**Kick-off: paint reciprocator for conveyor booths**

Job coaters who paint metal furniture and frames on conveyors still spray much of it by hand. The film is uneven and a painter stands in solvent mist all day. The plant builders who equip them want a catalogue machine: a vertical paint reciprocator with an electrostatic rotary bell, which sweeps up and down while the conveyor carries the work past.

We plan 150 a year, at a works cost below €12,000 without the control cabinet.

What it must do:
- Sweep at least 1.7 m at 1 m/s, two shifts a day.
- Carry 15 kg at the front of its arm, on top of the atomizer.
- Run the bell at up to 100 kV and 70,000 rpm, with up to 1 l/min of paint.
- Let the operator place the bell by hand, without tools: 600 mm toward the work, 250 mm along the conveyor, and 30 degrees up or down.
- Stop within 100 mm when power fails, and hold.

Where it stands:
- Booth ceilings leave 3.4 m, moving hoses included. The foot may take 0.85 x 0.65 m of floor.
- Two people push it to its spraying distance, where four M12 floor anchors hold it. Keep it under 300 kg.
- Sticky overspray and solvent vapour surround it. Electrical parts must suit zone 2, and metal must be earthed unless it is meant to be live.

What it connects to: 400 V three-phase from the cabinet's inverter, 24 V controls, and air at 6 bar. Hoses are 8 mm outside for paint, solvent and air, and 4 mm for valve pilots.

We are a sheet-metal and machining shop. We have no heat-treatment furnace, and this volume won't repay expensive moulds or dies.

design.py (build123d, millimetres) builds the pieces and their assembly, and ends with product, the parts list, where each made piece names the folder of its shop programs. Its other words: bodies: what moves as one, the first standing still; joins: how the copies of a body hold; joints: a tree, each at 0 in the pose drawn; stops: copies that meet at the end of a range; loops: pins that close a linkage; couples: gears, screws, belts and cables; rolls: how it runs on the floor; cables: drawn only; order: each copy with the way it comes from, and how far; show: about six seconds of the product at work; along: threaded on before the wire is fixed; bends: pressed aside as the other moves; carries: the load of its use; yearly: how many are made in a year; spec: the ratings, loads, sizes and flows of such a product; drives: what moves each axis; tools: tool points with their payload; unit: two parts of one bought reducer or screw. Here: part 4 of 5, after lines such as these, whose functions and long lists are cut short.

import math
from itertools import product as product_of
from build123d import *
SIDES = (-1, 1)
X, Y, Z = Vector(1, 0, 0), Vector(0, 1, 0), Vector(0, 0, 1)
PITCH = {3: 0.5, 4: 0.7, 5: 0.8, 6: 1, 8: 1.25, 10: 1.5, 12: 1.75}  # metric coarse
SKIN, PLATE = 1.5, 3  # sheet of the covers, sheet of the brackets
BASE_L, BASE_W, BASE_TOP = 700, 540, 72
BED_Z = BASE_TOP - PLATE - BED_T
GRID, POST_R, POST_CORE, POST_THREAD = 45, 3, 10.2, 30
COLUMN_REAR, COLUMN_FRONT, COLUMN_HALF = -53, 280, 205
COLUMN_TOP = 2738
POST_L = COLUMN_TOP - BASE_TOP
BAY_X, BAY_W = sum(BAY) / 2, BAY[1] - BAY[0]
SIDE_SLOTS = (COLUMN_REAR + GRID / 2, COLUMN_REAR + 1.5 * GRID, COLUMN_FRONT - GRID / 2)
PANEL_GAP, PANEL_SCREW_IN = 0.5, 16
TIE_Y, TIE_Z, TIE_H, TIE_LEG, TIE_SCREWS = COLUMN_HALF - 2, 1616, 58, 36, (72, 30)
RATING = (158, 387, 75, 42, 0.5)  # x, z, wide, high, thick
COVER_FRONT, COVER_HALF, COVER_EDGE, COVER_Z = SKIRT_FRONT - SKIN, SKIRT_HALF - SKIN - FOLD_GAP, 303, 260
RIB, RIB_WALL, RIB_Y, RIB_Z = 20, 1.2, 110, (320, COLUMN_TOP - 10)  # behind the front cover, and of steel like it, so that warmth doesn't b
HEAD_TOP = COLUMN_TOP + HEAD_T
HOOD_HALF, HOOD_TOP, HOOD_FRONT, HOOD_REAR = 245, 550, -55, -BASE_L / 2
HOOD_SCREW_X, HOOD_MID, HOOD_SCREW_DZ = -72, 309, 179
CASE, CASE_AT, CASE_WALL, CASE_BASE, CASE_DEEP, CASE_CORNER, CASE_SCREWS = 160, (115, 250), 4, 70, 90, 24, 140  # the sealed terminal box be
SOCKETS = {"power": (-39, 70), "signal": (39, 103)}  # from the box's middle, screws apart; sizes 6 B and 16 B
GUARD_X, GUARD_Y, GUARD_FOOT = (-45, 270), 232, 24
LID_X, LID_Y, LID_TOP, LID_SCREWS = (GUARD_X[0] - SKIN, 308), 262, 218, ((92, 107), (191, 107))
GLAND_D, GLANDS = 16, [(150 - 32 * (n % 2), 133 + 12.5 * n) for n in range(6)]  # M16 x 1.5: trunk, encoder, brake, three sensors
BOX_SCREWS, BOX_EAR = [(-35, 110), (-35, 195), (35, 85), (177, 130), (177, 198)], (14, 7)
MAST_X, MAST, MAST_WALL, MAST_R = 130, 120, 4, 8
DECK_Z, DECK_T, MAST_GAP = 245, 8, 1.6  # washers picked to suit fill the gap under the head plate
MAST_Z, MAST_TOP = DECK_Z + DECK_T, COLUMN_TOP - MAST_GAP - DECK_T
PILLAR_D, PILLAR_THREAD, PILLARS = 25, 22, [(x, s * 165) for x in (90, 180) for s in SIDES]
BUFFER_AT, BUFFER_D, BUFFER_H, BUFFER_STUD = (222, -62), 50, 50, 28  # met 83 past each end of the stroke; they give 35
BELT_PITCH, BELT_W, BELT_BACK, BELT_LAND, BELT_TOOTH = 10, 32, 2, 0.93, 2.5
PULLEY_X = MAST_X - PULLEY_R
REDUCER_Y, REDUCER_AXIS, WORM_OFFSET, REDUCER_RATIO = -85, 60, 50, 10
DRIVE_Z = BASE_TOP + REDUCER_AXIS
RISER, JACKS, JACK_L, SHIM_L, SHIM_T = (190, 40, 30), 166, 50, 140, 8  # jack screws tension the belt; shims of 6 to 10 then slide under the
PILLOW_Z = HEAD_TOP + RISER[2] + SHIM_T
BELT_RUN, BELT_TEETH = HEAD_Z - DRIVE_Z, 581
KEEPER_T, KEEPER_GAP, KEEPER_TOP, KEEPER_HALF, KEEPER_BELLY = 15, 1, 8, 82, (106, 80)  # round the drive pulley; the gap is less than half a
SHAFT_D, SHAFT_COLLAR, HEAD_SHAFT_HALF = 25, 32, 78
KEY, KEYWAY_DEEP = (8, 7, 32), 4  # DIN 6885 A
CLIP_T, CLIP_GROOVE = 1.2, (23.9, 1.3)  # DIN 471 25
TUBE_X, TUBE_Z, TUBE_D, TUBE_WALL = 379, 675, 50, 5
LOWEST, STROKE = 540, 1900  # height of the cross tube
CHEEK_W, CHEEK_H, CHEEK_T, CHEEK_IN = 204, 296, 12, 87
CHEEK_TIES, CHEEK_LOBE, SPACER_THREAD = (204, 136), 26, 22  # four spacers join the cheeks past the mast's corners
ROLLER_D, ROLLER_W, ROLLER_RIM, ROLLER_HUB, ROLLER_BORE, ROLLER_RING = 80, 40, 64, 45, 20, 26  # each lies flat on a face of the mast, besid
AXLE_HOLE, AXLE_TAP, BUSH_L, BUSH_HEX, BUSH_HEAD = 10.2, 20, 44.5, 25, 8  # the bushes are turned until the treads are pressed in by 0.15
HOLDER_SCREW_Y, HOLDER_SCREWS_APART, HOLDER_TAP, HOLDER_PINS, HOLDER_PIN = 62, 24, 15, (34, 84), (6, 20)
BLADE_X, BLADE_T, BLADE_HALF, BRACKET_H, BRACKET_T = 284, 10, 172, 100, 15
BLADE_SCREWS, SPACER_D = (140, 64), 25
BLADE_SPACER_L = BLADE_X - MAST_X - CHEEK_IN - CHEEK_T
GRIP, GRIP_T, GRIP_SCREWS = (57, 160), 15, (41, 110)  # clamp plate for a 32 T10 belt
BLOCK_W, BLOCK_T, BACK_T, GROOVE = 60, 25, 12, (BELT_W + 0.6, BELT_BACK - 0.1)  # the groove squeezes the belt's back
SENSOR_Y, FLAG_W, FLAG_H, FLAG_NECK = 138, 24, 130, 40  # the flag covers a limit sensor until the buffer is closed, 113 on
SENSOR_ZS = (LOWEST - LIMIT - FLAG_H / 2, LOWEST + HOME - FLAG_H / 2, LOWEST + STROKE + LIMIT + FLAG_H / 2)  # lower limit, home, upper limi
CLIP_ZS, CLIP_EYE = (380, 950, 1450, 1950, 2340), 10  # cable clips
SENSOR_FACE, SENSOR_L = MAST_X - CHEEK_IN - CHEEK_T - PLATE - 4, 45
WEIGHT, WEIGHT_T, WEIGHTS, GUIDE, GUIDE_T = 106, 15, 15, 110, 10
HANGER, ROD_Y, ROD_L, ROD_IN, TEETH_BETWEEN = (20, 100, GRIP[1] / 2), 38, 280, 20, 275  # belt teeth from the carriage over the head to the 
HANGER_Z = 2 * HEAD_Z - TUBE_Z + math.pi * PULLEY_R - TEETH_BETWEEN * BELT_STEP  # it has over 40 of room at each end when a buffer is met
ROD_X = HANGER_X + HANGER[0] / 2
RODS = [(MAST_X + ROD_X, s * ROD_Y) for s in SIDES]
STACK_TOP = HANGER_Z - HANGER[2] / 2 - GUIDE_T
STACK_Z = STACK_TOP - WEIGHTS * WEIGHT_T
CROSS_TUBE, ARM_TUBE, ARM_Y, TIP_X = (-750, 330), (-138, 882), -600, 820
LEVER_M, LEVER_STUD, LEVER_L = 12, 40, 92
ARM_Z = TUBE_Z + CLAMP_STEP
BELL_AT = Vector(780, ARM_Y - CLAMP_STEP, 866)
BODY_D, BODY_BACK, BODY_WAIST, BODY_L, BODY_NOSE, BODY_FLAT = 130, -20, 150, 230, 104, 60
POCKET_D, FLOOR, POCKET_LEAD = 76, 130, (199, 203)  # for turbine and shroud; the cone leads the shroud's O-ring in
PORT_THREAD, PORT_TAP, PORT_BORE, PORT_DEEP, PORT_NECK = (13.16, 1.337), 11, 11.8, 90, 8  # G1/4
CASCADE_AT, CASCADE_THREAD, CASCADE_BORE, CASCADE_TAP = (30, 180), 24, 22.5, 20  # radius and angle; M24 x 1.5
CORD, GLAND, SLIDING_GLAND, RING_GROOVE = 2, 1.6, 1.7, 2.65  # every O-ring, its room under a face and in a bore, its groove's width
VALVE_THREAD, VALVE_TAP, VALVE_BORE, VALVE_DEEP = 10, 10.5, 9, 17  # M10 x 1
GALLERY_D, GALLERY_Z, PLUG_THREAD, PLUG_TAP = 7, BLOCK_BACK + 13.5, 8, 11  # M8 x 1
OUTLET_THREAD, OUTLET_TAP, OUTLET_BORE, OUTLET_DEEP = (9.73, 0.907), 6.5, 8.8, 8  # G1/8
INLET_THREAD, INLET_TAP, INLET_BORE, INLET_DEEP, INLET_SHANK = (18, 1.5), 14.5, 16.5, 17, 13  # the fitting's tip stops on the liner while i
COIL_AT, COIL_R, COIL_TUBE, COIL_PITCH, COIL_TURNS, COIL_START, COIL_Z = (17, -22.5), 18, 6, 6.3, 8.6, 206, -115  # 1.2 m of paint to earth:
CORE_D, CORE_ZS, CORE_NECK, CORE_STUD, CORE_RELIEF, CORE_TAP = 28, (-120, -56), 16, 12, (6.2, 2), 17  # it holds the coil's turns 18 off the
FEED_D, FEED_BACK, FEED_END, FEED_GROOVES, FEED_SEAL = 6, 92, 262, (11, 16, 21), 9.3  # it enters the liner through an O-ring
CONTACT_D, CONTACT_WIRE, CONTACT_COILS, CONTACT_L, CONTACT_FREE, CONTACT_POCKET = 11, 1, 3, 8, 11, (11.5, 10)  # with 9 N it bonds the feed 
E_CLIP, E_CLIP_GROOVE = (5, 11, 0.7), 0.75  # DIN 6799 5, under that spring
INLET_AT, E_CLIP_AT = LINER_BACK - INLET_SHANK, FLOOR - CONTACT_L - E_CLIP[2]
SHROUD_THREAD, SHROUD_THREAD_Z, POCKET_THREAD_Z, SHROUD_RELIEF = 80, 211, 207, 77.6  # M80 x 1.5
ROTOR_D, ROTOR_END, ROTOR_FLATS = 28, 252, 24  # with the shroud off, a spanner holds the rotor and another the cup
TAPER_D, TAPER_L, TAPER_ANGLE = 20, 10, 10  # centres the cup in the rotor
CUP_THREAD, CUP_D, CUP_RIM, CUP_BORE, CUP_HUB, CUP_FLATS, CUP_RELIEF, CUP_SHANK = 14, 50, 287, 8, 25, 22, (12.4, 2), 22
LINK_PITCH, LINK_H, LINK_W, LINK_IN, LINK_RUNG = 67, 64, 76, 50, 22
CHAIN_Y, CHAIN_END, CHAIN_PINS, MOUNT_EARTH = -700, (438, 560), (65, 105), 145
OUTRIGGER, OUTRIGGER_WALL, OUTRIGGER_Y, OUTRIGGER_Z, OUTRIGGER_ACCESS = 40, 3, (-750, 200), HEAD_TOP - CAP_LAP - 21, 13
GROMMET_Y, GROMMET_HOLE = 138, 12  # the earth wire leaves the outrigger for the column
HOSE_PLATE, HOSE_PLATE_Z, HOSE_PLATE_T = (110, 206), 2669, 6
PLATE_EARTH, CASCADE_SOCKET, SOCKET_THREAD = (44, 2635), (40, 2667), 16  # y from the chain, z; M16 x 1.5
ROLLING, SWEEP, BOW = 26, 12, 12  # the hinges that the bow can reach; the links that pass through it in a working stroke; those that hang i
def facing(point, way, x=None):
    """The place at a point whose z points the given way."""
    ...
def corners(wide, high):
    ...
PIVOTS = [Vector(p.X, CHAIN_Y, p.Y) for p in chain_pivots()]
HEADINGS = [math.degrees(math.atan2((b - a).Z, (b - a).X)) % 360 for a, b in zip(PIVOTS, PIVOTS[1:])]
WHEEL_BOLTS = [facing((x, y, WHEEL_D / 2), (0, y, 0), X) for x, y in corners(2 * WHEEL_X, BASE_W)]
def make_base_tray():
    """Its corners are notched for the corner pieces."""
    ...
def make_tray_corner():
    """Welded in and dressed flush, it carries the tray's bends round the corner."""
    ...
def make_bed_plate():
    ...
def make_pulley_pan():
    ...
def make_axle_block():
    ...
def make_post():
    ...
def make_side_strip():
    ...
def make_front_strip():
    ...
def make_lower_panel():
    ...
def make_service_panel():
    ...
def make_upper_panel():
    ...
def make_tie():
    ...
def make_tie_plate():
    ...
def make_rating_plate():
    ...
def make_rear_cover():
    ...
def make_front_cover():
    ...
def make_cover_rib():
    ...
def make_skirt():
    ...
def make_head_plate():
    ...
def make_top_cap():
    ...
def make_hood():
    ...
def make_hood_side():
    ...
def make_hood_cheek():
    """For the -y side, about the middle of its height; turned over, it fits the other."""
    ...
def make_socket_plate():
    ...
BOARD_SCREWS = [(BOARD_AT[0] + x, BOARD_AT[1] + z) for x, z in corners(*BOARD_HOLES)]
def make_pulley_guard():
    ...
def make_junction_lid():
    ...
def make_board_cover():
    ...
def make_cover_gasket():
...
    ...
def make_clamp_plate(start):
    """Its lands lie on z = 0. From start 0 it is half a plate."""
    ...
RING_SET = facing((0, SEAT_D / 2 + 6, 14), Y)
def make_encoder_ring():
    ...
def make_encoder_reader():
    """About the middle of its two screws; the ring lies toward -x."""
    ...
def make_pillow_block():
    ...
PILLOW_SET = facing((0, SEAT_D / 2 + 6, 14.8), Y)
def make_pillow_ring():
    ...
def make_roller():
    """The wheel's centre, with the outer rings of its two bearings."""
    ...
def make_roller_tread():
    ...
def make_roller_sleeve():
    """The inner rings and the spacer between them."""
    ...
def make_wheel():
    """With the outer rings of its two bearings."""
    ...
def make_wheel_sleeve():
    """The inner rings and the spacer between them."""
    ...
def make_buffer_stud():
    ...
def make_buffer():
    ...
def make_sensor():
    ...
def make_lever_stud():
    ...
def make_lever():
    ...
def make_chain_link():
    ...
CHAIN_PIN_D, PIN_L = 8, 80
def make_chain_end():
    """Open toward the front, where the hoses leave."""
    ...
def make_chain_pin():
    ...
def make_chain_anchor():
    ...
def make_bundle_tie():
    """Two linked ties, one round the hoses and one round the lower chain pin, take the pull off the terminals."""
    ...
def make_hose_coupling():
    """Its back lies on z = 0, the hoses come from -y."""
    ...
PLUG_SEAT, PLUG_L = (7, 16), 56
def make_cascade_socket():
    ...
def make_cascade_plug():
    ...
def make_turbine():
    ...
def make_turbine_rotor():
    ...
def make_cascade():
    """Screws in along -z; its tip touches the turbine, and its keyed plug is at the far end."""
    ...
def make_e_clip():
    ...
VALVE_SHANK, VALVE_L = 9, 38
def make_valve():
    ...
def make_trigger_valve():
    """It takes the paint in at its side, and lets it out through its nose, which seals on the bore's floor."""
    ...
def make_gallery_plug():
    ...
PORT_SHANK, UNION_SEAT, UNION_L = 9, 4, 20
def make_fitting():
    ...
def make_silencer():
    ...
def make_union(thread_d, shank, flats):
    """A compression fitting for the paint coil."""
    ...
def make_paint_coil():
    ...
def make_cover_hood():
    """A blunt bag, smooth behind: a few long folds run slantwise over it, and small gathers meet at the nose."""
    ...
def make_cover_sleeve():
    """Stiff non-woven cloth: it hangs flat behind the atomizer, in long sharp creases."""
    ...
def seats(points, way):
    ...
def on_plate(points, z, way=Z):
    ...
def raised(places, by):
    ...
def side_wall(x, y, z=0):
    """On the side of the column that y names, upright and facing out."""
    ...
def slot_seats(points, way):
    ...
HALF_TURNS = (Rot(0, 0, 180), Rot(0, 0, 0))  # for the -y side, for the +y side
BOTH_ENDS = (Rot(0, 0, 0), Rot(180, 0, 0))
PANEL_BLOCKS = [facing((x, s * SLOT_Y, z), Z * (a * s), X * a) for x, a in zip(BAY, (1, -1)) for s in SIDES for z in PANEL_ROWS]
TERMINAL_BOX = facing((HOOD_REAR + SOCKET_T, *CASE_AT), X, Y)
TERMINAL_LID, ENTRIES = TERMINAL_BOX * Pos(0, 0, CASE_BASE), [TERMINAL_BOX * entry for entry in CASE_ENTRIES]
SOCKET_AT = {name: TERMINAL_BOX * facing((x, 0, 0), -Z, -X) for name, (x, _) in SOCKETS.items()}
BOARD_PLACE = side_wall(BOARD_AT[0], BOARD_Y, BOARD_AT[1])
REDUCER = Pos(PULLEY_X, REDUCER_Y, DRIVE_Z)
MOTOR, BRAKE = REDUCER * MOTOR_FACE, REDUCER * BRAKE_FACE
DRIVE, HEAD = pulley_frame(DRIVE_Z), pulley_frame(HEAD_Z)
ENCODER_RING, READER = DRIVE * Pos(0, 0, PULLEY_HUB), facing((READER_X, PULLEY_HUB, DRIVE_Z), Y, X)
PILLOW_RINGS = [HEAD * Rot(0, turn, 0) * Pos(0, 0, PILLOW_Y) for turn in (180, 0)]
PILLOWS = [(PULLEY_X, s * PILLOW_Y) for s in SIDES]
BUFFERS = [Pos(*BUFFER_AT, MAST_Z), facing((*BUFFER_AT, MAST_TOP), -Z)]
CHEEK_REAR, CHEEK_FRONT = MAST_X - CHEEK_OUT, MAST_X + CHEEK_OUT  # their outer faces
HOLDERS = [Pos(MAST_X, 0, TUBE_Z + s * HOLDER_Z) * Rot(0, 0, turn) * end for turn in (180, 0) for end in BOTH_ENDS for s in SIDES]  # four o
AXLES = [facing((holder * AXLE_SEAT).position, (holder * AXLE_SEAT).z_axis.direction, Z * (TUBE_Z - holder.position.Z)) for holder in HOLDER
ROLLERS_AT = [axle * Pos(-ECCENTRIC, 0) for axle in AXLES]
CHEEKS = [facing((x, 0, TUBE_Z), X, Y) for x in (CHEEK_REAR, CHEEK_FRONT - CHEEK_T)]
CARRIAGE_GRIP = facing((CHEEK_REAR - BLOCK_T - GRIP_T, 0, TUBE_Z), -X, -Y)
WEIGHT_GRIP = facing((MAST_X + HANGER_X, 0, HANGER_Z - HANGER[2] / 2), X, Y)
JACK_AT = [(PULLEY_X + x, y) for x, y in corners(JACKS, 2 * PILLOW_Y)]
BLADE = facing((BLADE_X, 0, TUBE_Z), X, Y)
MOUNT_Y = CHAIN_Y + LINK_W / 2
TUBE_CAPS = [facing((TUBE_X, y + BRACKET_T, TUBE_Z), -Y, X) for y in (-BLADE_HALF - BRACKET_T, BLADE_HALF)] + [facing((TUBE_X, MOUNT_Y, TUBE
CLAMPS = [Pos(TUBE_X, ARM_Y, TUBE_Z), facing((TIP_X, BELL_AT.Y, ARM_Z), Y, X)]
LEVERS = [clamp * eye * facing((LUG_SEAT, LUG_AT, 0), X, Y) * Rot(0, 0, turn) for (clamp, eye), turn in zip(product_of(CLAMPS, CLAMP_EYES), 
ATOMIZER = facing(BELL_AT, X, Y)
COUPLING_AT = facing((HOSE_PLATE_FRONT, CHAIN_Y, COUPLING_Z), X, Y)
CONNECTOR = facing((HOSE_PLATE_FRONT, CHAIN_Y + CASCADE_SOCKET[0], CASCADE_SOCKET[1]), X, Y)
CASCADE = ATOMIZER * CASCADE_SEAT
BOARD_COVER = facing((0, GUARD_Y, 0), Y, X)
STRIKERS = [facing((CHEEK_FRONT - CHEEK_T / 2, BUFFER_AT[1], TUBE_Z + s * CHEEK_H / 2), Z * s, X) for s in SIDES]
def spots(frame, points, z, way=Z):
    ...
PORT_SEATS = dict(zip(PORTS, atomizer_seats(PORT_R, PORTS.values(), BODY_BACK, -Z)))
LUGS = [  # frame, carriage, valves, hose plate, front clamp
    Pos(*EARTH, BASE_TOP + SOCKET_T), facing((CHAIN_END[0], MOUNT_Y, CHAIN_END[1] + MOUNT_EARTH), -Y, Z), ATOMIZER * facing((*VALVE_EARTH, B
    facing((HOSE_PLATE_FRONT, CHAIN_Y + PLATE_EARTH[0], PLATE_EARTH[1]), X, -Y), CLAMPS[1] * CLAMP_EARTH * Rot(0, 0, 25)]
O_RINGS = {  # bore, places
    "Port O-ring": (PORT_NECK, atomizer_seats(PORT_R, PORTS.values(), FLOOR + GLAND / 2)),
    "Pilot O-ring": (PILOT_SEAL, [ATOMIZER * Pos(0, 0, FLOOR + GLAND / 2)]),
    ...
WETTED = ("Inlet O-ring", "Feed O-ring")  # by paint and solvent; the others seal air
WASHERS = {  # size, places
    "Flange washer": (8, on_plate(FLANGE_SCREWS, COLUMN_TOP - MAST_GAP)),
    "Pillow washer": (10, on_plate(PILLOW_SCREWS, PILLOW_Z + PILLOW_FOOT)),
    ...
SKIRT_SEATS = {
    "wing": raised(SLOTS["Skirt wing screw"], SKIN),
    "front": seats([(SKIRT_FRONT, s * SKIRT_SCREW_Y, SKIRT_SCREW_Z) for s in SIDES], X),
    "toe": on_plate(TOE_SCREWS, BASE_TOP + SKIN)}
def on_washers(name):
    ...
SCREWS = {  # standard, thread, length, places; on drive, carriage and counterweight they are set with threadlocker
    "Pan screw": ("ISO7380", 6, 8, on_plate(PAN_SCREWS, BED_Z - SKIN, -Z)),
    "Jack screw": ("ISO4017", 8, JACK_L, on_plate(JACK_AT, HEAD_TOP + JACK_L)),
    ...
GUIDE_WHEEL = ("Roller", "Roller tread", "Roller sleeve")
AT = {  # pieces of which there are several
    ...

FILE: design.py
    "Cover rib": [Pos(COVER_FRONT - SKIN - RIB / 2, s * RIB_Y, RIB_Z[0]) for s in SIDES],
    "Clinch nut": [screw * facing((0, 0, -t), -Z) for name, t in (("Skirt screw", WIDE_WASHER[2] + 2 * SKIN), ("Hood screw", SKIN + PLATE), ("Tie plate screw", 2 * PLATE)) for screw in SCREWS[name][3]],
    "Cover nut": seats([(x, GUARD_Y - SKIN, z) for x, z in BOX_SCREWS], -Y),
    "Gland": seats([(x, GUARD_Y - SKIN, z) for x, z in GLANDS], -Y) + ENTRIES,
    "Gland nut": seats([(x, GUARD_Y, z) for x, z in GLANDS], Y) + [entry * facing((0, 0, -CASE_WALL), -Z) for entry in ENTRIES],
    "Cable clip": slot_seats([(SIDE_SLOTS[0], COLUMN_HALF - GRID, z) for z in CLIP_ZS], -Y),
    "Earth lug": LUGS,
    "Skirt washer": [seat for places in SKIRT_SEATS.values() for seat in places],
    "Hood cheek": [Pos(0, 0, HOOD_MID) * end for end in BOTH_ENDS],
    "Lid standoff": seats([(x, GUARD_Y - SKIN, z) for x, z in LID_SCREWS], Y),
    "Board standoff": seats([(x, GUARD_Y - SKIN, z) for x, z in BOARD_SCREWS], Y),
    "Pillar": on_plate(PILLARS, BASE_TOP),
    "Buffer stud": BUFFERS,
    "Buffer": BUFFERS,
    "Pulley": [DRIVE, HEAD],
    "Key": [shaft * facing((SHAFT_D / 2 - KEYWAY_DEEP, 0, z), X, Z) for shaft, zs in ((DRIVE, DRIVE_KEYS), (HEAD, HEAD_KEYS)) for z in zs],
    "Riser": [Pos(*p, HEAD_TOP + SHIM_T) for p in PILLOWS],
    "Jack nut": on_plate(JACK_AT, PILLOW_Z),
    "Shim": [Pos(*p, HEAD_TOP) * turn for p, turn in zip(PILLOWS, HALF_TURNS)],
    "Pillow block": [Pos(*p, PILLOW_Z) for p in PILLOWS],
    "Pillow ring": PILLOW_RINGS,
    "Sensor bracket": [Pos(0, 0, z) for z in SENSOR_ZS],
    "Sensor": seats([(SENSOR_FACE, SENSOR_Y, z) for z in SENSOR_ZS], X),
    "Sensor nut": [facing((x, SENSOR_Y, z), way, Z) for x, way in ((0, X), (-PLATE, -X)) for z in SENSOR_ZS],
    "Cheek": CHEEKS,
    "Cheek spacer": spots(CHEEKS[0], corners(*CHEEK_TIES), CHEEK_T),
    "Roller block": HOLDERS,
    "Roller block pin": raised([holder * seat for holder in HOLDERS for seat in HOLDER_PIN_SEATS], 1 - HOLDER_PIN[1] / 2),
    **dict.fromkeys(GUIDE_WHEEL, ROLLERS_AT),
    "Eccentric bush": raised(ROLLERS_AT, ROLLER_HUB),
    "Striker": STRIKERS,
    "Blade spacer": spots(BLADE, corners(*BLADE_SCREWS), -BLADE_SPACER_L),
    "Bracket": [facing((TUBE_X, y, TUBE_Z), Y, -X) for y in (-BLADE_HALF - BRACKET_T, BLADE_HALF)],
    "Tube cap": TUBE_CAPS,
    "Chain pin": seats([(CHAIN_END[0], MOUNT_Y - PIN_L, CHAIN_END[1] + z) for z in CHAIN_PINS], -Y),
    "Weight plate": [Pos(MAST_X, 0, STACK_TOP - k * WEIGHT_T) for k in range(1, WEIGHTS + 1)],
    "Guide plate": [Pos(MAST_X, 0, z) for z in (STACK_TOP, STACK_Z - GUIDE_T)],
    "Tie rod": on_plate(RODS, HANGER_Z - HANGER[2] / 2 + ROD_IN),
    "Rod nut": on_washers("Rod washer"),
    "Cross clamp": CLAMPS,
    "Lever stud": LEVERS,
    "Lever": LEVERS,
    "Valve": [ATOMIZER * seat for name, seat in VALVE_SEATS.items() if name != "trigger"],
    "Gallery plug": [ATOMIZER * end * Pos(0, 0, -1) for end in GALLERY_ENDS],
    "Air fitting": [seat for name, seat in PORT_SEATS.items() if name != "exhaust"],
    "Chain link": [facing(a, -Y, b - a) for a, b in zip(PIVOTS, PIVOTS[1:])],
    **{name: entry[-1] for name, entry in (O_RINGS | WASHERS | SCREWS).items()}}


def placed(name, piece):
    return [place * piece for place in AT[name]]


def screws(name):
    return placed(name, make_screw(*SCREWS[name][:3]))


def o_rings(name):
    return placed(name, make_o_ring(O_RINGS[name][0]))


def washers(name):
    return placed(name, make_washer(*WASHER[WASHERS[name][0]]))


if __name__ == "__main__":
    assembly = Compound(children=[
        Location() * make_base_tray(),  # Base tray-1
        *placed("Tray corner", make_tray_corner()),  # Tray corner
        Pos(0, 0, BED_Z) * make_bed_plate(),  # Bed plate-1
        Pos(PULLEY_X, 0, BED_Z) * make_pulley_pan(),  # Pulley pan-1
        *placed("Axle block", make_axle_block()),  # Axle block
        *placed("Wheel", make_wheel()),  # Wheel
        *placed("Wheel sleeve", make_wheel_sleeve()),  # Wheel sleeve
        *placed("Post", make_post()),  # Post
        *placed("Side strip", make_side_strip()),  # Side strip
        *placed("Front strip", make_front_strip()),  # Front strip
        *placed("Slot nut", make_slot_nut()),  # Slot nut
        *placed("Panel block", make_panel_block()),  # Panel block
        side_wall(BAY_X, SKIN - COLUMN_HALF) * make_lower_panel(),  # Lower panel-1
        side_wall(BAY_X, COLUMN_HALF - SKIN) * make_service_panel(),  # Service panel-1
        *placed("Upper panel", make_upper_panel()),  # Upper panel
        *placed("Tie", make_tie()),  # Tie
        *placed("Tie plate", make_tie_plate()),  # Tie plate
        side_wall(RATING[0], COLUMN_HALF, RATING[1]) * make_rating_plate(),  # Rating plate-1
        facing((COLUMN_REAR, 0, 0), -X, -Y) * make_rear_cover(),  # Rear cover-1
        Location() * make_front_cover(),  # Front cover-1
        *placed("Cover rib", make_cover_rib()),  # Cover rib
        *placed("Clinch nut", make_clinch_nut(6)),  # Clinch nut
        *placed("Cable clip", make_cable_clip()),  # Cable clip
        *placed("Slot lip", make_slot_lip()),  # Slot lip
        Location() * make_skirt(),  # Skirt-1
        Location() * make_head_plate(),  # Head plate-1
        Location() * make_top_cap(),  # Top cap-1
        Location() * make_hood(),  # Hood-1
        facing((0, HOOD_HALF, 0), -Y, X) * make_hood_side(),  # Hood side-1
        *placed("Hood cheek", make_hood_cheek()),  # Hood cheek
        Location() * make_socket_plate(),  # Socket plate-1
        TERMINAL_BOX * make_terminal_box(),  # Terminal box-1
        TERMINAL_LID * make_terminal_lid(),  # Terminal lid-1
        TERMINAL_LID * make_terminal_seal(),  # Terminal seal-1
        SOCKET_AT["power"] * make_socket(SOCKETS["power"][1]),  # Power socket-1
        SOCKET_AT["signal"] * make_socket(SOCKETS["signal"][1]),  # Signal socket-1
        *placed("Earth lug", make_earth_lug()),  # Earth lug
        Location() * make_pulley_guard(),  # Pulley guard-1
        *placed("Gland", make_gland()),  # Gland
        *placed("Gland nut", make_gland_nut()),  # Gland nut
        *placed("Cover nut", make_clinch_nut(4)),  # Cover nut
        *placed("Lid standoff", make_standoff(5, 7.1, 30)),  # Lid standoff
        *placed("Board standoff", make_standoff(3, 4.2, 10)),  # Board standoff
        BOARD_PLACE * make_junction_board(),  # Junction board-1
        BOARD_COVER * make_cover_gasket(),  # Cover gasket-1
        BOARD_COVER * make_board_cover(),  # Board cover-1
        Location() * make_junction_lid(),  # Junction lid-1
        *placed("Pillar", make_pillar()),  # Pillar
        Pos(0, 0, DECK_Z) * make_deck(),  # Deck-1
        Pos(MAST_X, 0, MAST_Z) * Rot(0, 0, 45) * make_mast(),  # Mast-1
        Pos(0, 0, MAST_TOP) * make_mast_flange(),  # Mast flange-1
        *placed("Buffer stud", make_buffer_stud()),  # Buffer stud
        *placed("Buffer", make_buffer()),  # Buffer
        REDUCER * make_reducer(),  # Reducer-1
        MOTOR * make_worm(),  # Worm-1
        DRIVE * Pos(0, 0, REDUCER_Y) * make_worm_wheel(),  # Worm wheel-1
        MOTOR * make_motor(),  # Motor-1
        MOTOR * make_motor_cowl(),  # Motor cowl-1
        MOTOR * make_motor_rotor(),  # Motor rotor-1
        BRAKE * make_brake(),  # Brake-1
        BRAKE * make_brake_disc(),  # Brake disc-1
        DRIVE * make_drive_shaft(),  # Drive shaft-1
        HEAD * make_head_shaft(),  # Head shaft-1
        *placed("Pulley", make_pulley()),  # Pulley
        *placed("Key", make_key()),  # Key
        DRIVE * Pos(0, 0, CLIP_AT - CLIP_GROOVE[1] / 2 - CLIP_T / 2) * make_circlip(),  # Circlip-1
        ENCODER_RING * make_encoder_ring(),  # Encoder ring-1
        READER * make_encoder_reader(),  # Encoder reader-1
        Location() * make_reader_bracket(),  # Reader bracket-1
        *placed("Riser", make_riser()),  # Riser
        *placed("Shim", make_shim()),  # Shim
        *placed("Jack nut", make_nut(8, 6.8)),  # Jack nut
        *placed("Pillow block", make_pillow_block()),  # Pillow block
        *placed("Pillow ring", make_pillow_ring()),  # Pillow ring
        facing((PULLEY_X, BELT_W / 2, DRIVE_Z), -Y, X) * make_belt(),  # Belt-1
        facing((PULLEY_X, KEEPER_T / 2, DRIVE_Z), -Y, X) * make_belt_keeper(),  # Belt keeper-1
        *placed("Sensor bracket", make_sensor_bracket()),  # Sensor bracket
        *placed("Sensor", make_sensor()),  # Sensor
        *placed("Sensor nut", make_nut(12, 6)),  # Sensor nut
        *placed("Cheek", make_cheek()),  # Cheek
        *placed("Striker", make_striker()),  # Striker
        *placed("Cheek spacer", make_cheek_spacer()),  # Cheek spacer
        *placed("Roller block", make_roller_block()),  # Roller block
        *placed("Roller block pin", make_dowel(*HOLDER_PIN)),  # Roller block pin

        *placed("Roller", make_roller()),  # Roller
        *placed("Roller tread", make_roller_tread()),  # Roller tread
        *placed("Roller sleeve", make_roller_sleeve()),  # Roller sleeve
        *placed("Eccentric bush", make_eccentric_bush()),  # Eccentric bush
        CARRIAGE_GRIP * Pos(0, 0, -GRIP_T - BLOCK_T) * make_belt_block(),  # Belt block-1
        CARRIAGE_GRIP * make_clamp_plate(-GRIP[1] / 2),  # Clamp plate-1
        CARRIAGE_GRIP * make_back_plate(),  # Back plate-1
        facing((CHEEK_REAR - PLATE, 0, TUBE_Z), X, Y) * make_flag(),  # Flag-1
        *placed("Blade spacer", make_blade_spacer()),  # Blade spacer
        BLADE * make_blade(),  # Blade-1
        *placed("Bracket", make_bracket()),  # Bracket
        *placed("Tube cap", make_tube_cap()),  # Tube cap
        facing((TUBE_X, CROSS_TUBE[0], TUBE_Z), Y, -X) * make_cross_tube(),  # Cross tube-1
        facing((TUBE_X, MOUNT_Y + BRACKET_T, TUBE_Z), -Y, X) * make_chain_mount(),  # Chain mount-1
        *placed("Chain pin", make_chain_pin()),  # Chain pin
        Pos(MAST_X + ROD_X, 0, HANGER_Z) * make_hanger(),  # Hanger-1
        WEIGHT_GRIP * make_clamp_plate(0),  # Half clamp plate-1
        *placed("Weight plate", make_weight_plate()),  # Weight plate
        *placed("Guide plate", make_guide_plate()),  # Guide plate
        *placed("Tie rod", make_tie_rod()),  # Tie rod
        *placed("Rod nut", make_nut(10, 8.4, 3)),  # Rod nut
        *placed("Cross clamp", make_cross_clamp()),  # Cross clamp
        *placed("Lever stud", make_lever_stud()),  # Lever stud
        *placed("Lever", make_lever()),  # Lever
        facing((ARM_TUBE[0], ARM_Y, ARM_Z), X, Y) * make_arm_tube(),  # Arm tube-1
        Pos(TIP_X, BELL_AT.Y, BELL_AT.Z - BODY_FLAT) * make_stem(),  # Stem-1
        ATOMIZER * make_atomizer_body(),  # Atomizer body-1
        ATOMIZER * make_barrel(),  # Barrel-1
        ATOMIZER * make_valve_block(),  # Valve block-1
        ATOMIZER * make_liner(),  # Liner-1
        *placed("Valve", make_valve()),  # Valve
        ATOMIZER * VALVE_SEATS["trigger"] * make_trigger_valve(),  # Trigger valve-1
        *placed("Gallery plug", make_gallery_plug()),  # Gallery plug
        ATOMIZER * OUTLET * make_union(OUTLET_THREAD[0], 5, 14),  # Outlet fitting-1
        ATOMIZER * make_paint_coil(),  # Paint coil-1
        ATOMIZER * Pos(*COIL_AT) * make_coil_core(),  # Coil core-1
        ATOMIZER * facing((0, 0, INLET_AT), -Z) * make_union(INLET_THREAD[0], INLET_SHANK, 19),  # Inlet fitting-1
        *placed("Air fitting", make_fitting()),  # Air fitting
        PORT_SEATS["exhaust"] * make_silencer(),  # Silencer-1
        CASCADE * make_cascade(),  # Cascade-1
        CASCADE * make_cascade_sleeve(),  # Cascade sleeve-1
        ATOMIZER * Pos(0, 0, FEED_BACK) * make_feed_tube(),  # Feed tube-1
        ATOMIZER * Pos(0, 0, E_CLIP_AT) * make_e_clip(),  # Contact clip-1
        ATOMIZER * Pos(0, 0, FLOOR - CONTACT_L) * make_contact_spring(),  # Contact spring-1
        *o_rings("Inlet O-ring"),  # Inlet O-ring
        *o_rings("Feed O-ring"),  # Feed O-ring
        *o_rings("Port O-ring"),  # Port O-ring
        *o_rings("Pilot O-ring"),  # Pilot O-ring
        *o_rings("Shroud O-ring"),  # Shroud O-ring
        *o_rings("Nose O-ring"),  # Nose O-ring
        ATOMIZER * make_turbine(),  # Turbine-1
        ATOMIZER * make_turbine_rotor(),  # Turbine rotor-1
        ATOMIZER * make_bell_cup(),  # Bell cup-1
        ATOMIZER * make_shroud(),  # Shroud-1
        ATOMIZER * make_air_ring(),  # Air ring-1
        Pos(0, BELL_AT.Y, BELL_AT.Z) * make_cover_hood(),  # Cover hood-1
        Location() * make_cover_sleeve(),  # Cover sleeve-1
        Pos(COLUMN_REAR - OUTRIGGER / 2, 0, OUTRIGGER_Z) * make_outrigger(),  # Outrigger-1
        facing((COLUMN_REAR - OUTRIGGER_WALL, GROMMET_Y, OUTRIGGER_Z), X) * make_grommet(),  # Grommet-1
        facing((COLUMN_REAR, CHAIN_Y, HOSE_PLATE_Z), X, Y) * make_hose_plate(),  # Hose plate-1
        COUPLING_AT * make_hose_coupling(),  # Hose coupling-1
        CONNECTOR * make_cascade_socket(),  # Cascade socket-1
        CONNECTOR * make_cascade_plug(),  # Cascade plug-1
        facing(PIVOTS[-1], -Y, Z) * make_chain_anchor(),  # Chain anchor-1
        *placed("Chain link", make_chain_link()),  # Chain link
        facing(PIVOTS[0], -Y, -Z) * make_chain_end(),  # Chain end-1
        Location() * make_bundle_tie(),  # Bundle tie-1
        *washers("Pillow washer"),  # Pillow washer
        *washers("Rod washer"),  # Rod washer
        *washers("Outrigger washer"),  # Outrigger washer
        *washers("Hose plate washer"),  # Hose plate washer
        *washers("Earth washer"),  # Earth washer
        *washers("Flange washer"),  # Flange washer
        *placed("Skirt washer", make_washer(*WIDE_WASHER)),  # Skirt washer
        *screws("Axle block screw"),  # Axle block screw
        *screws("Wheel bolt"),  # Wheel bolt
        *screws("Post foot screw"),  # Post foot screw
        *screws("Post head screw"),  # Post head screw
        *screws("Pillar screw"),  # Pillar screw
        *screws("Deck screw"),  # Deck screw
        *screws("Flange screw"),  # Flange screw
        *screws("Reducer screw"),  # Reducer screw
        *screws("Motor bolt"),  # Motor bolt
        *screws("Brake screw"),  # Brake screw
        *screws("Pulley set screw"),  # Pulley set screw
        *screws("Ring set screw"),  # Ring set screw
        *screws("Pillow set screw"),  # Pillow set screw
        *screws("Pillow screw"),  # Pillow screw
        *screws("Reader bracket screw"),  # Reader bracket screw
        *screws("Reader screw"),  # Reader screw
        *screws("Sensor bracket screw"),  # Sensor bracket screw
        *screws("Tie screw"),  # Tie screw
        *screws("Hood cheek screw"),  # Hood cheek screw
        *screws("Rear cover screw"),  # Rear cover screw
        *screws("Skirt wing screw"),  # Skirt wing screw
        *screws("Outrigger screw"),  # Outrigger screw
        *screws("Hose plate screw"),  # Hose plate screw
        *screws("Panel screw"),  # Panel screw
        *screws("Tie plate screw"),  # Tie plate screw
        *screws("Skirt screw"),  # Skirt screw
        *screws("Toe screw"),  # Toe screw
        *screws("Top cap screw"),  # Top cap screw
        *screws("Hood screw"),  # Hood screw
        *screws("Socket plate screw"),  # Socket plate screw
        *screws("Socket screw"),  # Socket screw
        *screws("Terminal box screw"),  # Terminal box screw
        *screws("Terminal lid screw"),  # Terminal lid screw
        *screws("Earth screw"),  # Earth screw
        *screws("Clamp earth screw"),  # Clamp earth screw
        *screws("Guard screw"),  # Guard screw
        *screws("Lid screw"),  # Lid screw
        *screws("Board screw"),  # Board screw
        *screws("Belt screw"),  # Belt screw
        *screws("Hanger screw"),  # Hanger screw
        *screws("Keeper screw"),  # Keeper screw
        *screws("Axle screw"),  # Axle screw
        *screws("Roller block screw"),  # Roller block screw
        *screws("Cheek screw"),  # Cheek screw
        *screws("Flag screw"),  # Flag screw
        *screws("Blade screw"),  # Blade screw
        *screws("Cap bolt"),  # Cap bolt
        *screws("Anchor screw"),  # Anchor screw
        *screws("Coupling screw"),  # Coupling screw
        *screws("Barrel screw"),  # Barrel screw
        *screws("Turbine screw"),  # Turbine screw
        *screws("Pan screw"),  # Pan screw
        *screws("Jack screw"),  # Jack screw
        *screws("Stem screw"),  # Stem screw
        *screws("Core screw"),  # Core screw
        *screws("Stop screw"),  # Stop screw
        *screws("Striker screw"),  # Striker screw
        *screws("Cover screw"),  # Cover screw
    ])


# The product

def copies(name, *numbers):
    return [f"{name}-{n}" for n in numbers or range(1, len(AT.get(name, [0])) + 1)]


def every(*names):
    return [copy for name in names for copy in copies(name)]


def xyz(vector):
    return [round(v, 3) for v in Vector(vector)]


def axis_of(place):
    return place.z_axis.direction


def thread(d, start, end, male=False, pitch=None):
    return {"male": male, "d": d, "pitch": pitch or PITCH[d], "from": xyz(start), "to": xyz(end)}


def tap_at(place, d, depth):
    return thread(d, place.position, place.position - axis_of(place) * depth)


def shank(d, pitch, length):
    return [thread(d, (0, 0, 0), (0, 0, -length), True, pitch)]


def made(material, finish, **more):
    return {"material": material, "finish": finish, **more}


def bought(name, material, finish, grams=None, **more):
    return {"bought": name, "material": material, "finish": finish, **({"grams": grams} if grams else {}), **more}


SHEET, STEEL, C45, FREE_CUTTING = "steel DC01", "mild steel S235", "steel C45", "free-cutting steel 11SMnPb30"
PROFILE, ALUMINIUM, LIGHT_SHEET, ACETAL = "aluminium 6063-T6", "aluminium 6061-T6", "aluminium 5052-H32", "acetal (POM)"
CREAM, PALE, BLUE, ZINC, BLACK = "#e6e1c3 paint", "#dcdcd0 paint", "#1f4fb4 plastic", "zinc steel", "black plastic"
MOTOR_NAME = "three-phase motor, IEC frame 80 B14, 4 poles, 0.75 kW, 1400 rpm, 400 V, IP55, zone 2, for inverter duty, with thermistors"
REDUCER_NAME = "worm gearbox size 50, 10:1, IEC 80 B14 input, second input shaft, hollow output 25 on taper roller bearings for 4 kN overhung"
WHEEL_NAME = "heavy-duty polyamide wheel 50 x 32, two sealed ball bearings, bore 10, hub 34, 250 kg"
ROLLER_NAME = "polyurethane guide wheel 80 x 40, 95 Shore A, aluminium centre, two sealed ball bearings, bore 20, hub 45, 250 kg"
BRAKE_NAME = "enclosed spring-applied brake 10 N m, 24 V 25 W, bore 19, IP66, zone 2"
ENCODER_NAME = "incremental ring encoder, magnetic, 24 V, bore 25, 25600 steps, potted, zone 2"
PILLOW_NAME = "cast-iron pillow block bearing UCP205, sealed"
BUFFER_NAME = "cellular polyurethane buffer 50 x 50 M10, stud 28 mm, stroke 35, 80 J"
CASE_NAME = "die-cast terminal box 160 x 160 x 90 with lid seal and earth terminal, Ex e, IP66, zone 2"
LEVER_NAME = f"adjustable clamping lever M{LEVER_M} x {LEVER_STUD}, lever {LEVER_L} mm, zinc"
TURBINE_NAME = "air-bearing turbine motor for rotary bells, 70000 rpm, 6 bar, with brake jet, optical speed pick-up and bare contact face"

MADE = {
    "Base tray": made(STEEL, CREAM), "Bed plate": made(STEEL, ZINC), "Axle block": made(ALUMINIUM, "aluminium"), "Pulley pan": made(SHEET, ZINC), "Tray corner": made(STEEL, CREAM),
    "Post": made(PROFILE, "anodised aluminium"), "Side strip": made("PVC", BLUE, flexible=True), "Front strip": made("PVC", BLUE, flexible=True),
    "Lower panel": made(LIGHT_SHEET, CREAM), "Service panel": made(LIGHT_SHEET, CREAM), "Upper panel": made(LIGHT_SHEET, CREAM),
    "Tie": made(STEEL, ZINC), "Tie plate": made(ALUMINIUM, "#a4a6a6 anodised aluminium"), "Rating plate": made(LIGHT_SHEET, "aluminium"),
    "Rear cover": made(SHEET, CREAM), "Front cover": made(SHEET, CREAM), "Cover rib": made("galvanised steel DX51D", ZINC), "Skirt": made(SHEET, CREAM),
    "Head plate": made(ALUMINIUM, "aluminium"), "Top cap": made(LIGHT_SHEET, CREAM), "Hood": made(SHEET, CREAM), "Hood side": made(SHEET, CREAM), "Hood cheek": made(STEEL, CREAM),
    "Socket plate": made(SHEET, "black paint"), "Pulley guard": made(SHEET, CREAM), "Junction lid": made(SHEET, CREAM), "Junction board": made("FR4", "green"),
    "Board cover": made("PA12", "grey plastic"), "Cover gasket": made("foam", "black rubber"),
    "Pillar": made(FREE_CUTTING, ZINC), "Deck": made(STEEL, "grey paint"), "Mast": made(STEEL, "grey paint"), "Mast flange": made(STEEL, "grey paint"),
    "Drive shaft": made(C45, "steel"), "Head shaft": made(C45, "steel"), "Reader bracket": made(STEEL, ZINC), "Sensor bracket": made(STEEL, ZINC),
    "Riser": made(ALUMINIUM, "aluminium"), "Shim": made(STEEL, ZINC), "Belt keeper": made(ALUMINIUM, "aluminium"),
    "Cheek": made(ALUMINIUM, "aluminium"), "Cheek spacer": made(ALUMINIUM, "aluminium"), "Roller block": made(PROFILE, "aluminium"),
    "Eccentric bush": made(FREE_CUTTING, "blackened steel"), "Belt block": made(ALUMINIUM, "aluminium"), "Back plate": made(STEEL, ZINC), "Flag": made(STEEL, ZINC), "Striker": made(STEEL, ZINC),
    "Blade spacer": made(ALUMINIUM, "aluminium"), "Blade": made(STEEL, CREAM), "Bracket": made(STEEL, CREAM), "Tube cap": made("structural steel S355", CREAM),
    "Chain mount": made(ALUMINIUM, CREAM), "Cross tube": made(PROFILE, PALE), "Arm tube": made(PROFILE, PALE),
    "Cross clamp": made("aluminium A356", "#8f9090 cast aluminium"),  # A356-T6, heat-treated by the foundry, so that the lugs bear the lever screws
    "Hanger": made(STEEL, ZINC, threads=[tap_at(p, 10, ROD_IN + 2) for p in HANGER_TAPS]), "Weight plate": made(STEEL, ZINC), "Guide plate": made(ACETAL, "white plastic"),
    "Outrigger": made(PROFILE, CREAM), "Hose plate": made(STEEL, CREAM),
    "Stem": made(ACETAL, "white plastic"), "Liner": made("PTFE", "white plastic"), "Cascade sleeve": made("PTFE", "white plastic"), "Contact spring": made("stainless steel 304", "stainless steel"),
    "Coil core": made(ACETAL, "white plastic", threads=[thread(8, (0, 0, BODY_BACK + CORE_RELIEF[1]), (0, 0, BODY_BACK + CORE_STUD), True)]),
    "Atomizer body": made(ACETAL, "white plastic", threads=[thread(SHROUD_THREAD, (0, 0, POCKET_THREAD_Z), (0, 0, BODY_L), pitch=1.5), tap_at(CORE_SEAT, 8, CORE_STUD + 2)]),
    "Barrel": made(ACETAL, "white plastic"),
    "Valve block": made("stainless steel 303", "stainless steel"), "Feed tube": made("stainless steel 316", "stainless steel"),
    "Shroud": made(ACETAL, BLACK, threads=[thread(SHROUD_THREAD, (0, 0, SHROUD_THREAD_Z), (0, 0, BODY_L - RING_GROOVE), True, 1.5)]), "Air ring": made(ACETAL, BLACK),
    "Bell cup": made("aluminium 7075-T6", "#4a4a4c anodised aluminium", threads=[thread(CUP_THREAD, (0, 0, CUP_BACK), (0, 0, CUP_NECK - CUP_RELIEF[1]), True, 1)])}

BOUGHT = {
    "Wheel": bought(WHEEL_NAME, "PA6", "white plastic", 90), "Wheel sleeve": bought(WHEEL_NAME, "bearing steel 100Cr6", "bright steel", 32),
    "Slot nut": bought("T-slot nut for profile, slot 10, M6, drop-in with ball, steel", "mild steel", ZINC, 19.3, threads=[thread(6, (0, 0, 1.8), (0, 0, -7.5))]),
    "Panel block": bought("quarter-turn panel mounting block, slot 10, M5, die-cast, with earthing teeth", "aluminium", "aluminium", 28, threads=[tap_at(facing((PANEL_SCREW_IN, GRID / 2 - SKIN, 0), Y), 5, 14)]),
    "Cable clip": bought("quarter-turn cable clip for profile, slot 10", "PA6", BLACK, 5),
    "Clinch nut": {"bought": "CLINCH M6"}, "Cover nut": {"bought": "CLINCH M4"}, "Lid standoff": {"bought": "STANDOFF M5x30"}, "Board standoff": {"bought": "STANDOFF M3x10"},
    "Power socket": bought("heavy-duty bulkhead connector size 6 B, 6 poles and earth, 500 V 16 A, with flange seal, IP66, zone 2", "aluminium", "grey paint", 190),
    "Signal socket": bought("heavy-duty bulkhead connector size 16 B, 16 poles and earth, 500 V 16 A, with flange seal, IP66, zone 2", "aluminium", "grey paint", 290),
    "Terminal box": bought(CASE_NAME, "aluminium", "grey paint", 950, threads=[tap_at(place, d, depth) for d, depth, places in CASE_TAPS.values() for place in places]),
    "Terminal lid": bought(CASE_NAME, "aluminium", "grey paint", 430), "Terminal seal": bought(CASE_NAME, "silicone", "black rubber", 2),
    "Earth lug": bought("ring terminal M6, 2.5 to 6 mm2, earth", "copper", "tin", 2),
    "Grommet": bought("push-in rubber grommet for a 12 mm hole", "rubber", "black rubber"),
    "Gland": bought("brass cable gland M16 x 1.5, cable 4 to 9 mm, IP68, zone 2", "brass", "nickel", 20, threads=shank(GLAND_D, 1.5, 7)),
    "Gland nut": bought("lock nut for cable glands, M16 x 1.5", "brass", "nickel", 3, threads=[thread(GLAND_D, (0, 0, 0), (0, 0, 3), pitch=1.5)]),
    "Slot lip": bought("antistatic strip brush with a flexible back, 35 high", "PA6", BLACK, 120, flexible=True),
    "Buffer stud": bought(BUFFER_NAME, "mild steel", ZINC, 54.5, threads=[thread(10, (0, 0, 0), (0, 0, -BUFFER_STUD), True)]),
    "Buffer": bought(BUFFER_NAME, "rubber", "black rubber", 55),
    "Reducer": bought(REDUCER_NAME, "aluminium", "#4f7fa8 paint", 2300, threads=[tap_at(p, 5, 13) for p in spots(BRAKE_FACE, BRAKE_SCREWS, 0)]),
    "Worm": bought(REDUCER_NAME, "case-hardening steel 16MnCr5", "steel", 500),
    "Worm wheel": bought(REDUCER_NAME, "phosphor bronze", "bronze", 750),
    "Motor": bought(MOTOR_NAME, "aluminium", "#4f7fa8 paint", 6400, threads=[tap_at(p, 6, 12) for p in on_plate(MOTOR_SCREWS, 0)]),
    "Motor cowl": bought(MOTOR_NAME, "mild steel", "black paint", 285),
    "Motor rotor": bought(MOTOR_NAME, C45, "steel", 2815),
    "Brake": bought(BRAKE_NAME, STEEL, ZINC, 2850),
    "Brake disc": bought(BRAKE_NAME, "aluminium", "black", 144),
    "Pulley": bought("timing pulley 32 T10, 44 teeth, flanged, bore 25 with keyway", "aluminium", "aluminium", threads=[tap_at(PULLEY_SET, 6, 16)]),
    "Belt": bought(f"timing belt 32 T10, open length of {BELT_TEETH * BELT_PITCH}, antistatic polyurethane with steel cords", "rubber", "#3a3a3a rubber", 890, flexible=True),
    "Clamp plate": bought("toothed clamp plate for timing belt 32 T10, 57 x 160 x 15", "aluminium", "aluminium"),
    "Half clamp plate": bought("half of a toothed clamp plate for timing belt 32 T10, 57 x 80 x 15", "aluminium", "aluminium"),
    "Roller": bought(ROLLER_NAME, "aluminium", "aluminium", 300), "Roller tread": bought(ROLLER_NAME, "polyurethane", "#8a5a2b rubber", 87),
    "Roller sleeve": bought(ROLLER_NAME, "bearing steel 100Cr6", "bright steel", 76), "Roller block pin": {"bought": "ISO2338 {}x{}".format(*HOLDER_PIN)},
    "Key": bought("parallel key DIN6885 A 8 x 7 x 32, steel C45", C45, "steel", 13.3),
    "Circlip": bought("shaft circlip DIN 471 25 x 1.2, groove 23.9 x 1.3", "spring steel", "blackened steel", 1.8, flexible=True),
    "Encoder ring": bought(ENCODER_NAME, STEEL, "blackened steel", 253.8, threads=[tap_at(RING_SET, 4, 6)]),
    "Encoder reader": bought(ENCODER_NAME, "zinc", "zinc", 32),
    "Pillow block": bought(PILLOW_NAME, "cast iron", "green paint", 715),
    "Pillow ring": bought(PILLOW_NAME, "bearing steel 100Cr6", "bright steel", 86, threads=[tap_at(PILLOW_SET, 6, 6)]),
    "Sensor": bought("inductive proximity sensor M12 x 1, PNP, 24 V, reach 8 mm, zone 2", "brass", "nickel", 28, threads=[thread(12, (0, 0, -1), (0, 0, 5 - SENSOR_L), True, 1)]),
    "Sensor nut": {"bought": "ISO4035 M12x1"}, "Rod nut": {"bought": "ISO7040 M10"},
    "Jack nut": {"bought": "ISO4032 M8"}, "Tie rod": {"bought": f"ROD M10x{ROD_L}"},
    "Chain pin": bought("shoulder screw ISO 7379 8 x 80, M6", "alloy steel 42CrMo4", "blackened steel", 38, threads=[thread(6, (0, 0, -PIN_L), (0, 0, -PIN_L - 11), True)]),
    "Lever stud": bought(LEVER_NAME, "mild steel", ZINC, 80, threads=[thread(LEVER_M, (0, 0, 0), (0, 0, -LEVER_STUD), True)]),
    "Lever": bought(LEVER_NAME, "zinc", "#77797a paint", 130),
    **{name: {"bought": f"ORING {bore}x{CORD}", "material": "rubber FFKM" if name in WETTED else "rubber FKM"} for name, (bore, _) in O_RINGS.items()},
    "Contact clip": {"bought": f"DIN6799 {E_CLIP[0]}", "material": "stainless spring steel 301", "finish": "stainless steel"},
    "Valve": bought("air-piloted paint valve, M10 x 1 cartridge with PTFE and FFKM seals, spring-closed, 10 bar", "stainless steel 316", "stainless steel", 45, threads=shank(VALVE_THREAD, 1, VALVE_SHANK)),
    "Trigger valve": bought("air-piloted trigger valve, M10 x 1 cartridge with side inlet, PTFE and FFKM seals, spring-closed, 10 bar", "stainless steel 316", "stainless steel", 48, threads=shank(VALVE_THREAD, 1, VALVE_SHANK)),
    "Gallery plug": bought("taper screw plug DIN 906 M8 x 1, coated with PTFE", "stainless steel 316", "stainless steel", 2.5, threads=shank(PLUG_THREAD, 1, 8)),
    "Outlet fitting": bought("compression fitting G1/8 with PTFE seal, 6 mm tube, 10 bar", "stainless steel 316", "stainless steel", 16, threads=shank(*OUTLET_THREAD, 5)),
    "Inlet fitting": bought("plastic compression fitting M18 x 1.5, 6 mm tube, 10 bar", "PTFE", "white plastic", 12, threads=shank(*INLET_THREAD, INLET_SHANK)),
    "Paint coil": bought("heat-set fluoropolymer coil, tube 6 x 3, 1.1 m, 20 bar", "PTFE", "white plastic", 50, flexible=True),
    "Air fitting": bought("all-plastic push-in pneumatic fitting G1/4, 8 mm tube, straight, 10 bar", ACETAL, BLACK, 5, threads=shank(*PORT_THREAD, PORT_SHANK)),
    "Silencer": bought("porous plastic silencer G1/4", "HDPE", "white plastic", 4, threads=shank(*PORT_THREAD, PORT_SHANK)),
    "Cascade": bought("potted high-voltage cascade, 24 V in, 100 kV 200 uA out, with sprung tip, drain resistor, seal and keyed plug, zone 2", "resin", BLACK, 270, threads=shank(CASCADE_THREAD, 1.5, 16)),
    "Cascade socket": bought("bulkhead feed-through connector M12 A, 5 pins, 60 V 4 A, M16 x 1.5, zone 2", "brass", "nickel", 30,
                             threads=[*shank(SOCKET_THREAD, 1.5, 9), thread(12, (0, 0, PLUG_SEAT[0]), (0, 0, PLUG_SEAT[1]), pitch=1)]),
    "Cascade plug": bought("circular cable plug M12 A, 5 pins, straight, 60 V 4 A, zone 2", "PA6", BLACK, 16, threads=[thread(12, (0, 0, PLUG_SEAT[0] + 1), (0, 0, PLUG_SEAT[1]), True, 1)]),
    "Turbine": bought(TURBINE_NAME, "aluminium", "#4a4a4c anodised aluminium", 650),
    "Turbine rotor": bought(TURBINE_NAME, "stainless steel 420", "stainless steel", 380, threads=[thread(CUP_THREAD, (0, 0, ROTOR_END - TAPER_L), (0, 0, CUP_BACK - 2), pitch=1)]),
    "Cover hood": bought("sewn overspray hood for rotary bells, with draw cord", "fabric", "#d4d5d8 fabric", 25, flexible=True),
    "Cover sleeve": bought("sewn overspray sleeve for hose bundles, with draw cord", "fabric", "#eeeddc fabric", 60, flexible=True),
    "Hose coupling": bought("multiple tube coupling, push-in, 8 ways of 8 mm and 4 of 4 mm, FFKM seals", "aluminium", "anodised aluminium", 380),
    "Bundle tie": bought("pair of cable ties 7.6 x 200", "PA6", BLACK, 4, flexible=True),  # their heads aren't drawn
    "Chain anchor": bought("energy chain bracket with bores, 50 wide inside", "PA6-GF30", BLACK, 130),
    "Chain link": bought(f"energy chain link, pitch {LINK_PITCH}, {LINK_H} high, {LINK_IN} wide inside", "PA6-GF30", BLACK, 103),
    "Chain end": bought("energy chain bracket with pins, 50 wide inside", "PA6-GF30", BLACK, 220),
    **{name: {"bought": f"ISO7089 M{d}"} for name, (d, _) in WASHERS.items()},
    **{name: {"bought": f"{standard} M{d}x{length}", "finish": ZINC} for name, (standard, d, length, _) in SCREWS.items() if standard.startswith("ISO")},
    "Skirt washer": bought("large or penny washer ISO7093 M6, 18 x 1.6, zinc steel", "mild steel", ZINC, 2.8),
    "Stem screw": bought("plastic socket cap screw M8 x 60", "PA6-GF30", BLACK, 5.5, threads=[thread(8, (0, 0, -32), (0, 0, -60), True)]),  # no metal floats in the field
    "Barrel screw": bought("plastic countersunk socket screw M5 x 16", "PA6-GF30", BLACK, 0.6, threads=[thread(5, (0, 0, -3.1), (0, 0, -16), True)]),
    "Cap bolt": bought("serrated hexagon flange bolt DIN 6921 M8 x 70, 8.8", "bolt steel 23MnB4", ZINC, 34, threads=[thread(8, (0, 0, -42), (0, 0, -70), True)])}


def post_at(place):
    """The post that a place lies on."""
    return copies("Post")[2 * (place.position.X > BAY_X) + (place.position.Y > 0)]


def hinge(name, on, at, axis, **more):
    return {"name": name, "type": "hinge", "on": on, "moves": name, "at": xyz(at), "axis": xyz(axis), **more}


def slide(name, on, moves, at, axis, ends, **more):
    return {"name": name, "type": "slide", "on": on, "moves": moves, "at": xyz(at), "axis": xyz(axis), "range": list(ends), **more}


def setting(name, on, moves, at, axis, ends, turn, holds_by, **more):
    """An eye of a cross clamp on its tube."""
    return slide(name, on, moves, at, axis, ends, holds_by=holds_by, **more) | {"type": "turn-slide", "range": {"slide": list(ends), "turn": [-turn, turn]}}


LIFT = (LOWEST - TUBE_Z, LOWEST + STROKE - TUBE_Z)
ROLLERS, WHEELS = range(1, len(AXLES) + 1), range(1, len(WHEEL_BOLTS) + 1)
CHAIN = ["chain end", *[f"link {n}" for n in range(1, len(HEADINGS) + 1)], "frame"]


def bends(headings):
    """How far each hinge of the chain is bent, from the carriage's end on."""
    return [a - b for a, b in zip([270, *headings], [*headings, 90])]


def swept(links):
    headings = [270] * links + HEADINGS[:ROLLING - links] + HEADINGS[ROLLING:]
    hinges = zip(CHAIN, bends(headings), bends(HEADINGS))
    return {"lift": 2 * LINK_PITCH * links, **{name: round(now - was, 2) for n, (name, now, was) in enumerate(hinges) if not links < n < links + BOW}}


def put(names, way=None, travel=60):
    return {"put": names, **({"from": xyz(way), "travel": travel} if way is not None else {})}


def fit(name, *numbers, travel=None):
    """Along their own axes: one step for each way that they point."""
    ways = {}
    for copy in copies(name, *numbers):
        ways.setdefault(tuple(xyz(axis_of(AT[name][int(copy.split("-")[-1]) - 1]))), []).append(copy)
    return [put(names, way, travel or (SCREWS[name][2] + 3 if name in SCREWS else 25)) for way, names in ways.items()]


def group(name, *steps):
    return {"group": name, "steps": list(steps)}


def cheek_steps(n):
    """A cheek with its four rollers."""
    rollers, inward = ROLLERS[4 * n - 4:4 * n], X if n == 1 else -X
    pairs = [k for roller in rollers for k in (2 * roller - 1, 2 * roller)]
    return [put(copies("Cheek", n)), put(copies("Roller block pin", *pairs), inward, 15), put(copies("Roller block", *rollers), inward, 15), *fit("Roller block screw", *pairs),
            *[step for k in rollers for step in (
                group(f"roller {k}", put([f"{name}-{k}" for name in GUIDE_WHEEL]), *fit("Eccentric bush", k, travel=BUSH_L + 3)), put([f"@roller {k}"], axis_of(AXLES[k - 1]), 10))],
            *fit("Axle screw", *rollers)]


def sensor_steps(n):
    return [group(f"sensor {n}", put(copies("Sensor bracket", n)), put(copies("Sensor", n), -X), *fit("Sensor nut", n, n + len(SENSOR_ZS), travel=35)), put([f"@sensor {n}"], -X, 100)]


def earthing(n):
    return [every(*names)[n - 1] for names in (["Earth lug"], ["Earth washer"], ["Earth screw", "Clamp earth screw"])]


def earth_steps(n):
    return [put([copy], axis_of(LUGS[n - 1]), 20) for copy in earthing(n)]


def blocks(low, high):
    return [copy for copy, place in zip(copies("Panel block"), PANEL_BLOCKS) if low < place.position.Z < high]


COVER_NUTS, CHEEK_NUTS, TIE_NUTS = (1, 2), {1: (3, 4), 2: (5, 6)}, {1: range(7, 11), 2: range(11, 15)}  # the clinch nuts of each copy
GUARD_GLANDS, BOX_GLANDS = range(1, len(GLANDS) + 1), range(len(GLANDS) + 1, len(AT["Gland"]) + 1)
ORDER = [
    group("tray", put(["Base tray-1"]), put(every("Tray corner"), Z, 70)),
    group("base", put(["Bed plate-1"]), put(["Pulley pan-1"], -Z), *fit("Pan screw"), put(["@tray"], Z, 80), put(every("Axle block"), -Z, 70),
          *[put(copies("Wheel", n) + copies("Wheel sleeve", n), -Z) for n in WHEELS], *fit("Wheel bolt"), *fit("Axle block screw", travel=75)),
    put(["@base"]),
    group("drive shaft", put(["Drive shaft-1"]), *fit("Key", 1, 2), put(["Pulley-1"], Y, 80), *fit("Pulley set screw", 1), put(["Encoder ring-1"], Y), *fit("Ring set screw")),
    group("drive", put(every("Reducer", "Worm", "Worm wheel")), put(every("Motor", "Motor cowl", "Motor rotor"), -X), *fit("Motor bolt"), put(every("Brake", "Brake disc"), X), *fit("Brake screw"),
          put(["@drive shaft"], Y, 110), put(["Circlip-1"], -Y, 10)),
    put(["Belt keeper-1"], Z), *fit("Keeper screw"), put(["@drive"], Z, 90), *fit("Reducer screw"),
    put(["Reader bracket-1"], X), *fit("Reader bracket screw"), put(["Encoder reader-1"], Y), *fit("Reader screw"),
    put(every("Pillar"), Z), *fit("Pillar screw"),
    group("mast", put(["Deck-1"]), put(["Mast-1"], Z), put(["Mast flange-1"], Z), put(["Buffer stud-1", "Buffer-1"], Z, 35), put(["Buffer stud-2", "Buffer-2"], -Z, 35)),
    put(["@mast"], Z), *fit("Deck screw"),
    group("rear cheek", *cheek_steps(1), put(every("Cheek spacer"), X), *fit("Cheek screw", 1, 2, 3, 4)), put(["@rear cheek"], -X, 190),
    group("front cheek", *cheek_steps(2)), put(["@front cheek"], X, 110), *fit("Cheek screw", 5, 6, 7, 8),

    *fit("Striker"), *fit("Striker screw"), put(["Flag-1"], -X), *fit("Flag screw"),
    group("counterweight", put(["Hanger-1"]), put(every("Tie rod"), -Z, 25),
          *[put([plate], -Z, ROD_L) for plate in ("Guide plate-1", *every("Weight plate"), "Guide plate-2")], *fit("Rod washer"), *fit("Rod nut")),
    put(["@counterweight"], Z, 660),  # down on to the parking bar
    put(["Half clamp plate-1"], Z, 360),  # it stands loose on the guide plate until the belt is in
    put(every("Post"), Z), *fit("Post foot screw"),
    put(blocks(0, TIE_Z), Z, POST_L), put(every("Slot nut", "Cable clip"), Z, POST_L), put(blocks(TIE_Z, COLUMN_TOP), Z, POST_L),
    *[step for n in range(1, len(SENSOR_ZS) + 1) for step in sensor_steps(n)], *fit("Sensor bracket screw"),
    put(copies("Side strip", 1, 3, 5), -Y, 10), put(copies("Side strip", 2, 4, 6), Y, 10), put(every("Front strip"), X, 10),
    *fit("Flange washer"), put(["Head plate-1"], Z), *fit("Post head screw"), *fit("Flange screw"),
    group("riser 1", put(["Riser-1"]), *fit("Jack nut", 1, 3), *fit("Jack screw", 1, 3)), group("riser 2", put(["Riser-2"]), *fit("Jack nut", 2, 4), *fit("Jack screw", 2, 4)),
    put(["@riser 1"], Z), put(["@riser 2"], Z),
    group("head", put(["Head shaft-1"]), *fit("Key", 3), put(["Pulley-2"], Y, 110), *fit("Pulley set screw", 2),
          put(["Pillow block-1", "Pillow ring-1"], -Y), put(["Pillow block-2", "Pillow ring-2"], Y), *fit("Pillow set screw")),
    put(["@head"], Z), *fit("Pillow washer"), *fit("Pillow screw"),
    put(["Belt block-1"], -X), put(["Clamp plate-1"], -X), {"put": ["Belt-1"], "in_place": "threaded"},  # down the mast, through the two open clamps
    *fit("Hanger screw", travel=100), put(["Back plate-1"], -X), *fit("Belt screw"),  # the hanger's screws pass the holes in the mast
    put(["Shim-1"], -Y, 45), put(["Shim-2"], Y, 45),  # once the belt is jacked tight
    *[step for n, s in enumerate(SIDES, 1) for step in (group(f"tie {n}", put(copies("Tie", n)), *fit("Clinch nut", *TIE_NUTS[n])), put([f"@tie {n}"], Y * s))],
    *[{"put": [copy], "path": [xyz(axis_of(place) * 60), xyz(Z * TIE_H), [0, math.copysign(80, place.position.Y), 0]]} for copy, place in zip(copies("Tie screw"), AT["Tie screw"])],
    put(every("Blade spacer"), X), group("blade", put(["Blade-1"]), put(["Bracket-1"], -Y), put(["Bracket-2"], Y)), put(["@blade"], X), *fit("Blade screw"),
    put(["Lower panel-1", "Upper panel-1"], -Y), put(["Service panel-1", "Upper panel-2"], Y), *fit("Panel screw"), *fit("Tie plate"), *fit("Tie plate screw"), put(["Rating plate-1"], Y),
    group("guard", put(["Pulley guard-1"]), put(every("Lid standoff", "Board standoff"), Y), *fit("Cover nut"), *fit("Gland", *GUARD_GLANDS), *fit("Gland nut", *GUARD_GLANDS),
          put(["Junction board-1"], Y), *fit("Board screw")),
    put(["@guard"], Y), *fit("Guard screw"), put(["Cover gasket-1"], Y), put(["Board cover-1"], Y), *fit("Cover screw"), put(["Junction lid-1"], Y), *fit("Lid screw"),
    put(["Socket plate-1"], -X), *fit("Socket plate screw"), *earth_steps(1),
    group("terminal box", put(["Terminal box-1"]), *fit("Gland", *BOX_GLANDS), *fit("Gland nut", *BOX_GLANDS, travel=10), put(every("Power socket", "Signal socket"), -X), *fit("Socket screw")),
    put(["@terminal box"], X, 40), *fit("Terminal box screw"), put(every("Terminal lid", "Terminal seal"), X, 20), *fit("Terminal lid screw"),  # the lid goes on once the sockets are wired
    *[step for n in CHEEK_NUTS for step in (group(f"hood cheek {n}", put(copies("Hood cheek", n)), *fit("Clinch nut", *CHEEK_NUTS[n])), put([f"@hood cheek {n}"], -X, 20))],
    *fit("Hood cheek screw"), group("hood", put(["Hood-1"]), put(["Hood side-1"], Y)), put(["@hood"], Z, 500), *fit("Hood screw"), put(["Rear cover-1"], -X), *fit("Rear cover screw"),
    group("front cover", put(["Front cover-1"]), put(copies("Clinch nut", *COVER_NUTS) + every("Cover rib"), -X), put(every("Slot lip"), -X)), put(["@front cover"], X, 130),
    put(["Skirt-1"], X), *fit("Skirt washer", travel=10), *fit("Skirt wing screw"), *fit("Skirt screw"), *fit("Toe screw"), put(["Top cap-1"], Z, 180), *fit("Top cap screw"),
    put(["Cross tube-1"], X, 90), put(copies("Tube cap", 1, 2), X), *fit("Cap bolt", 1, 2, 3, 4),
    put(["Cross clamp-1"], -Y, 200), put(["Arm tube-1"], X, 560), *fit("Stop screw"), put(["Cross clamp-2"], X, 110), *earth_steps(5),
    *[put(copies("Lever stud", n) + copies("Lever", n), axis_of(lever), LEVER_STUD + 3) for n, lever in enumerate(LEVERS, 1)],
    put(["Chain mount-1"], X), put(["Tube cap-3"], -X), *fit("Cap bolt", 5, 6), *earth_steps(2),
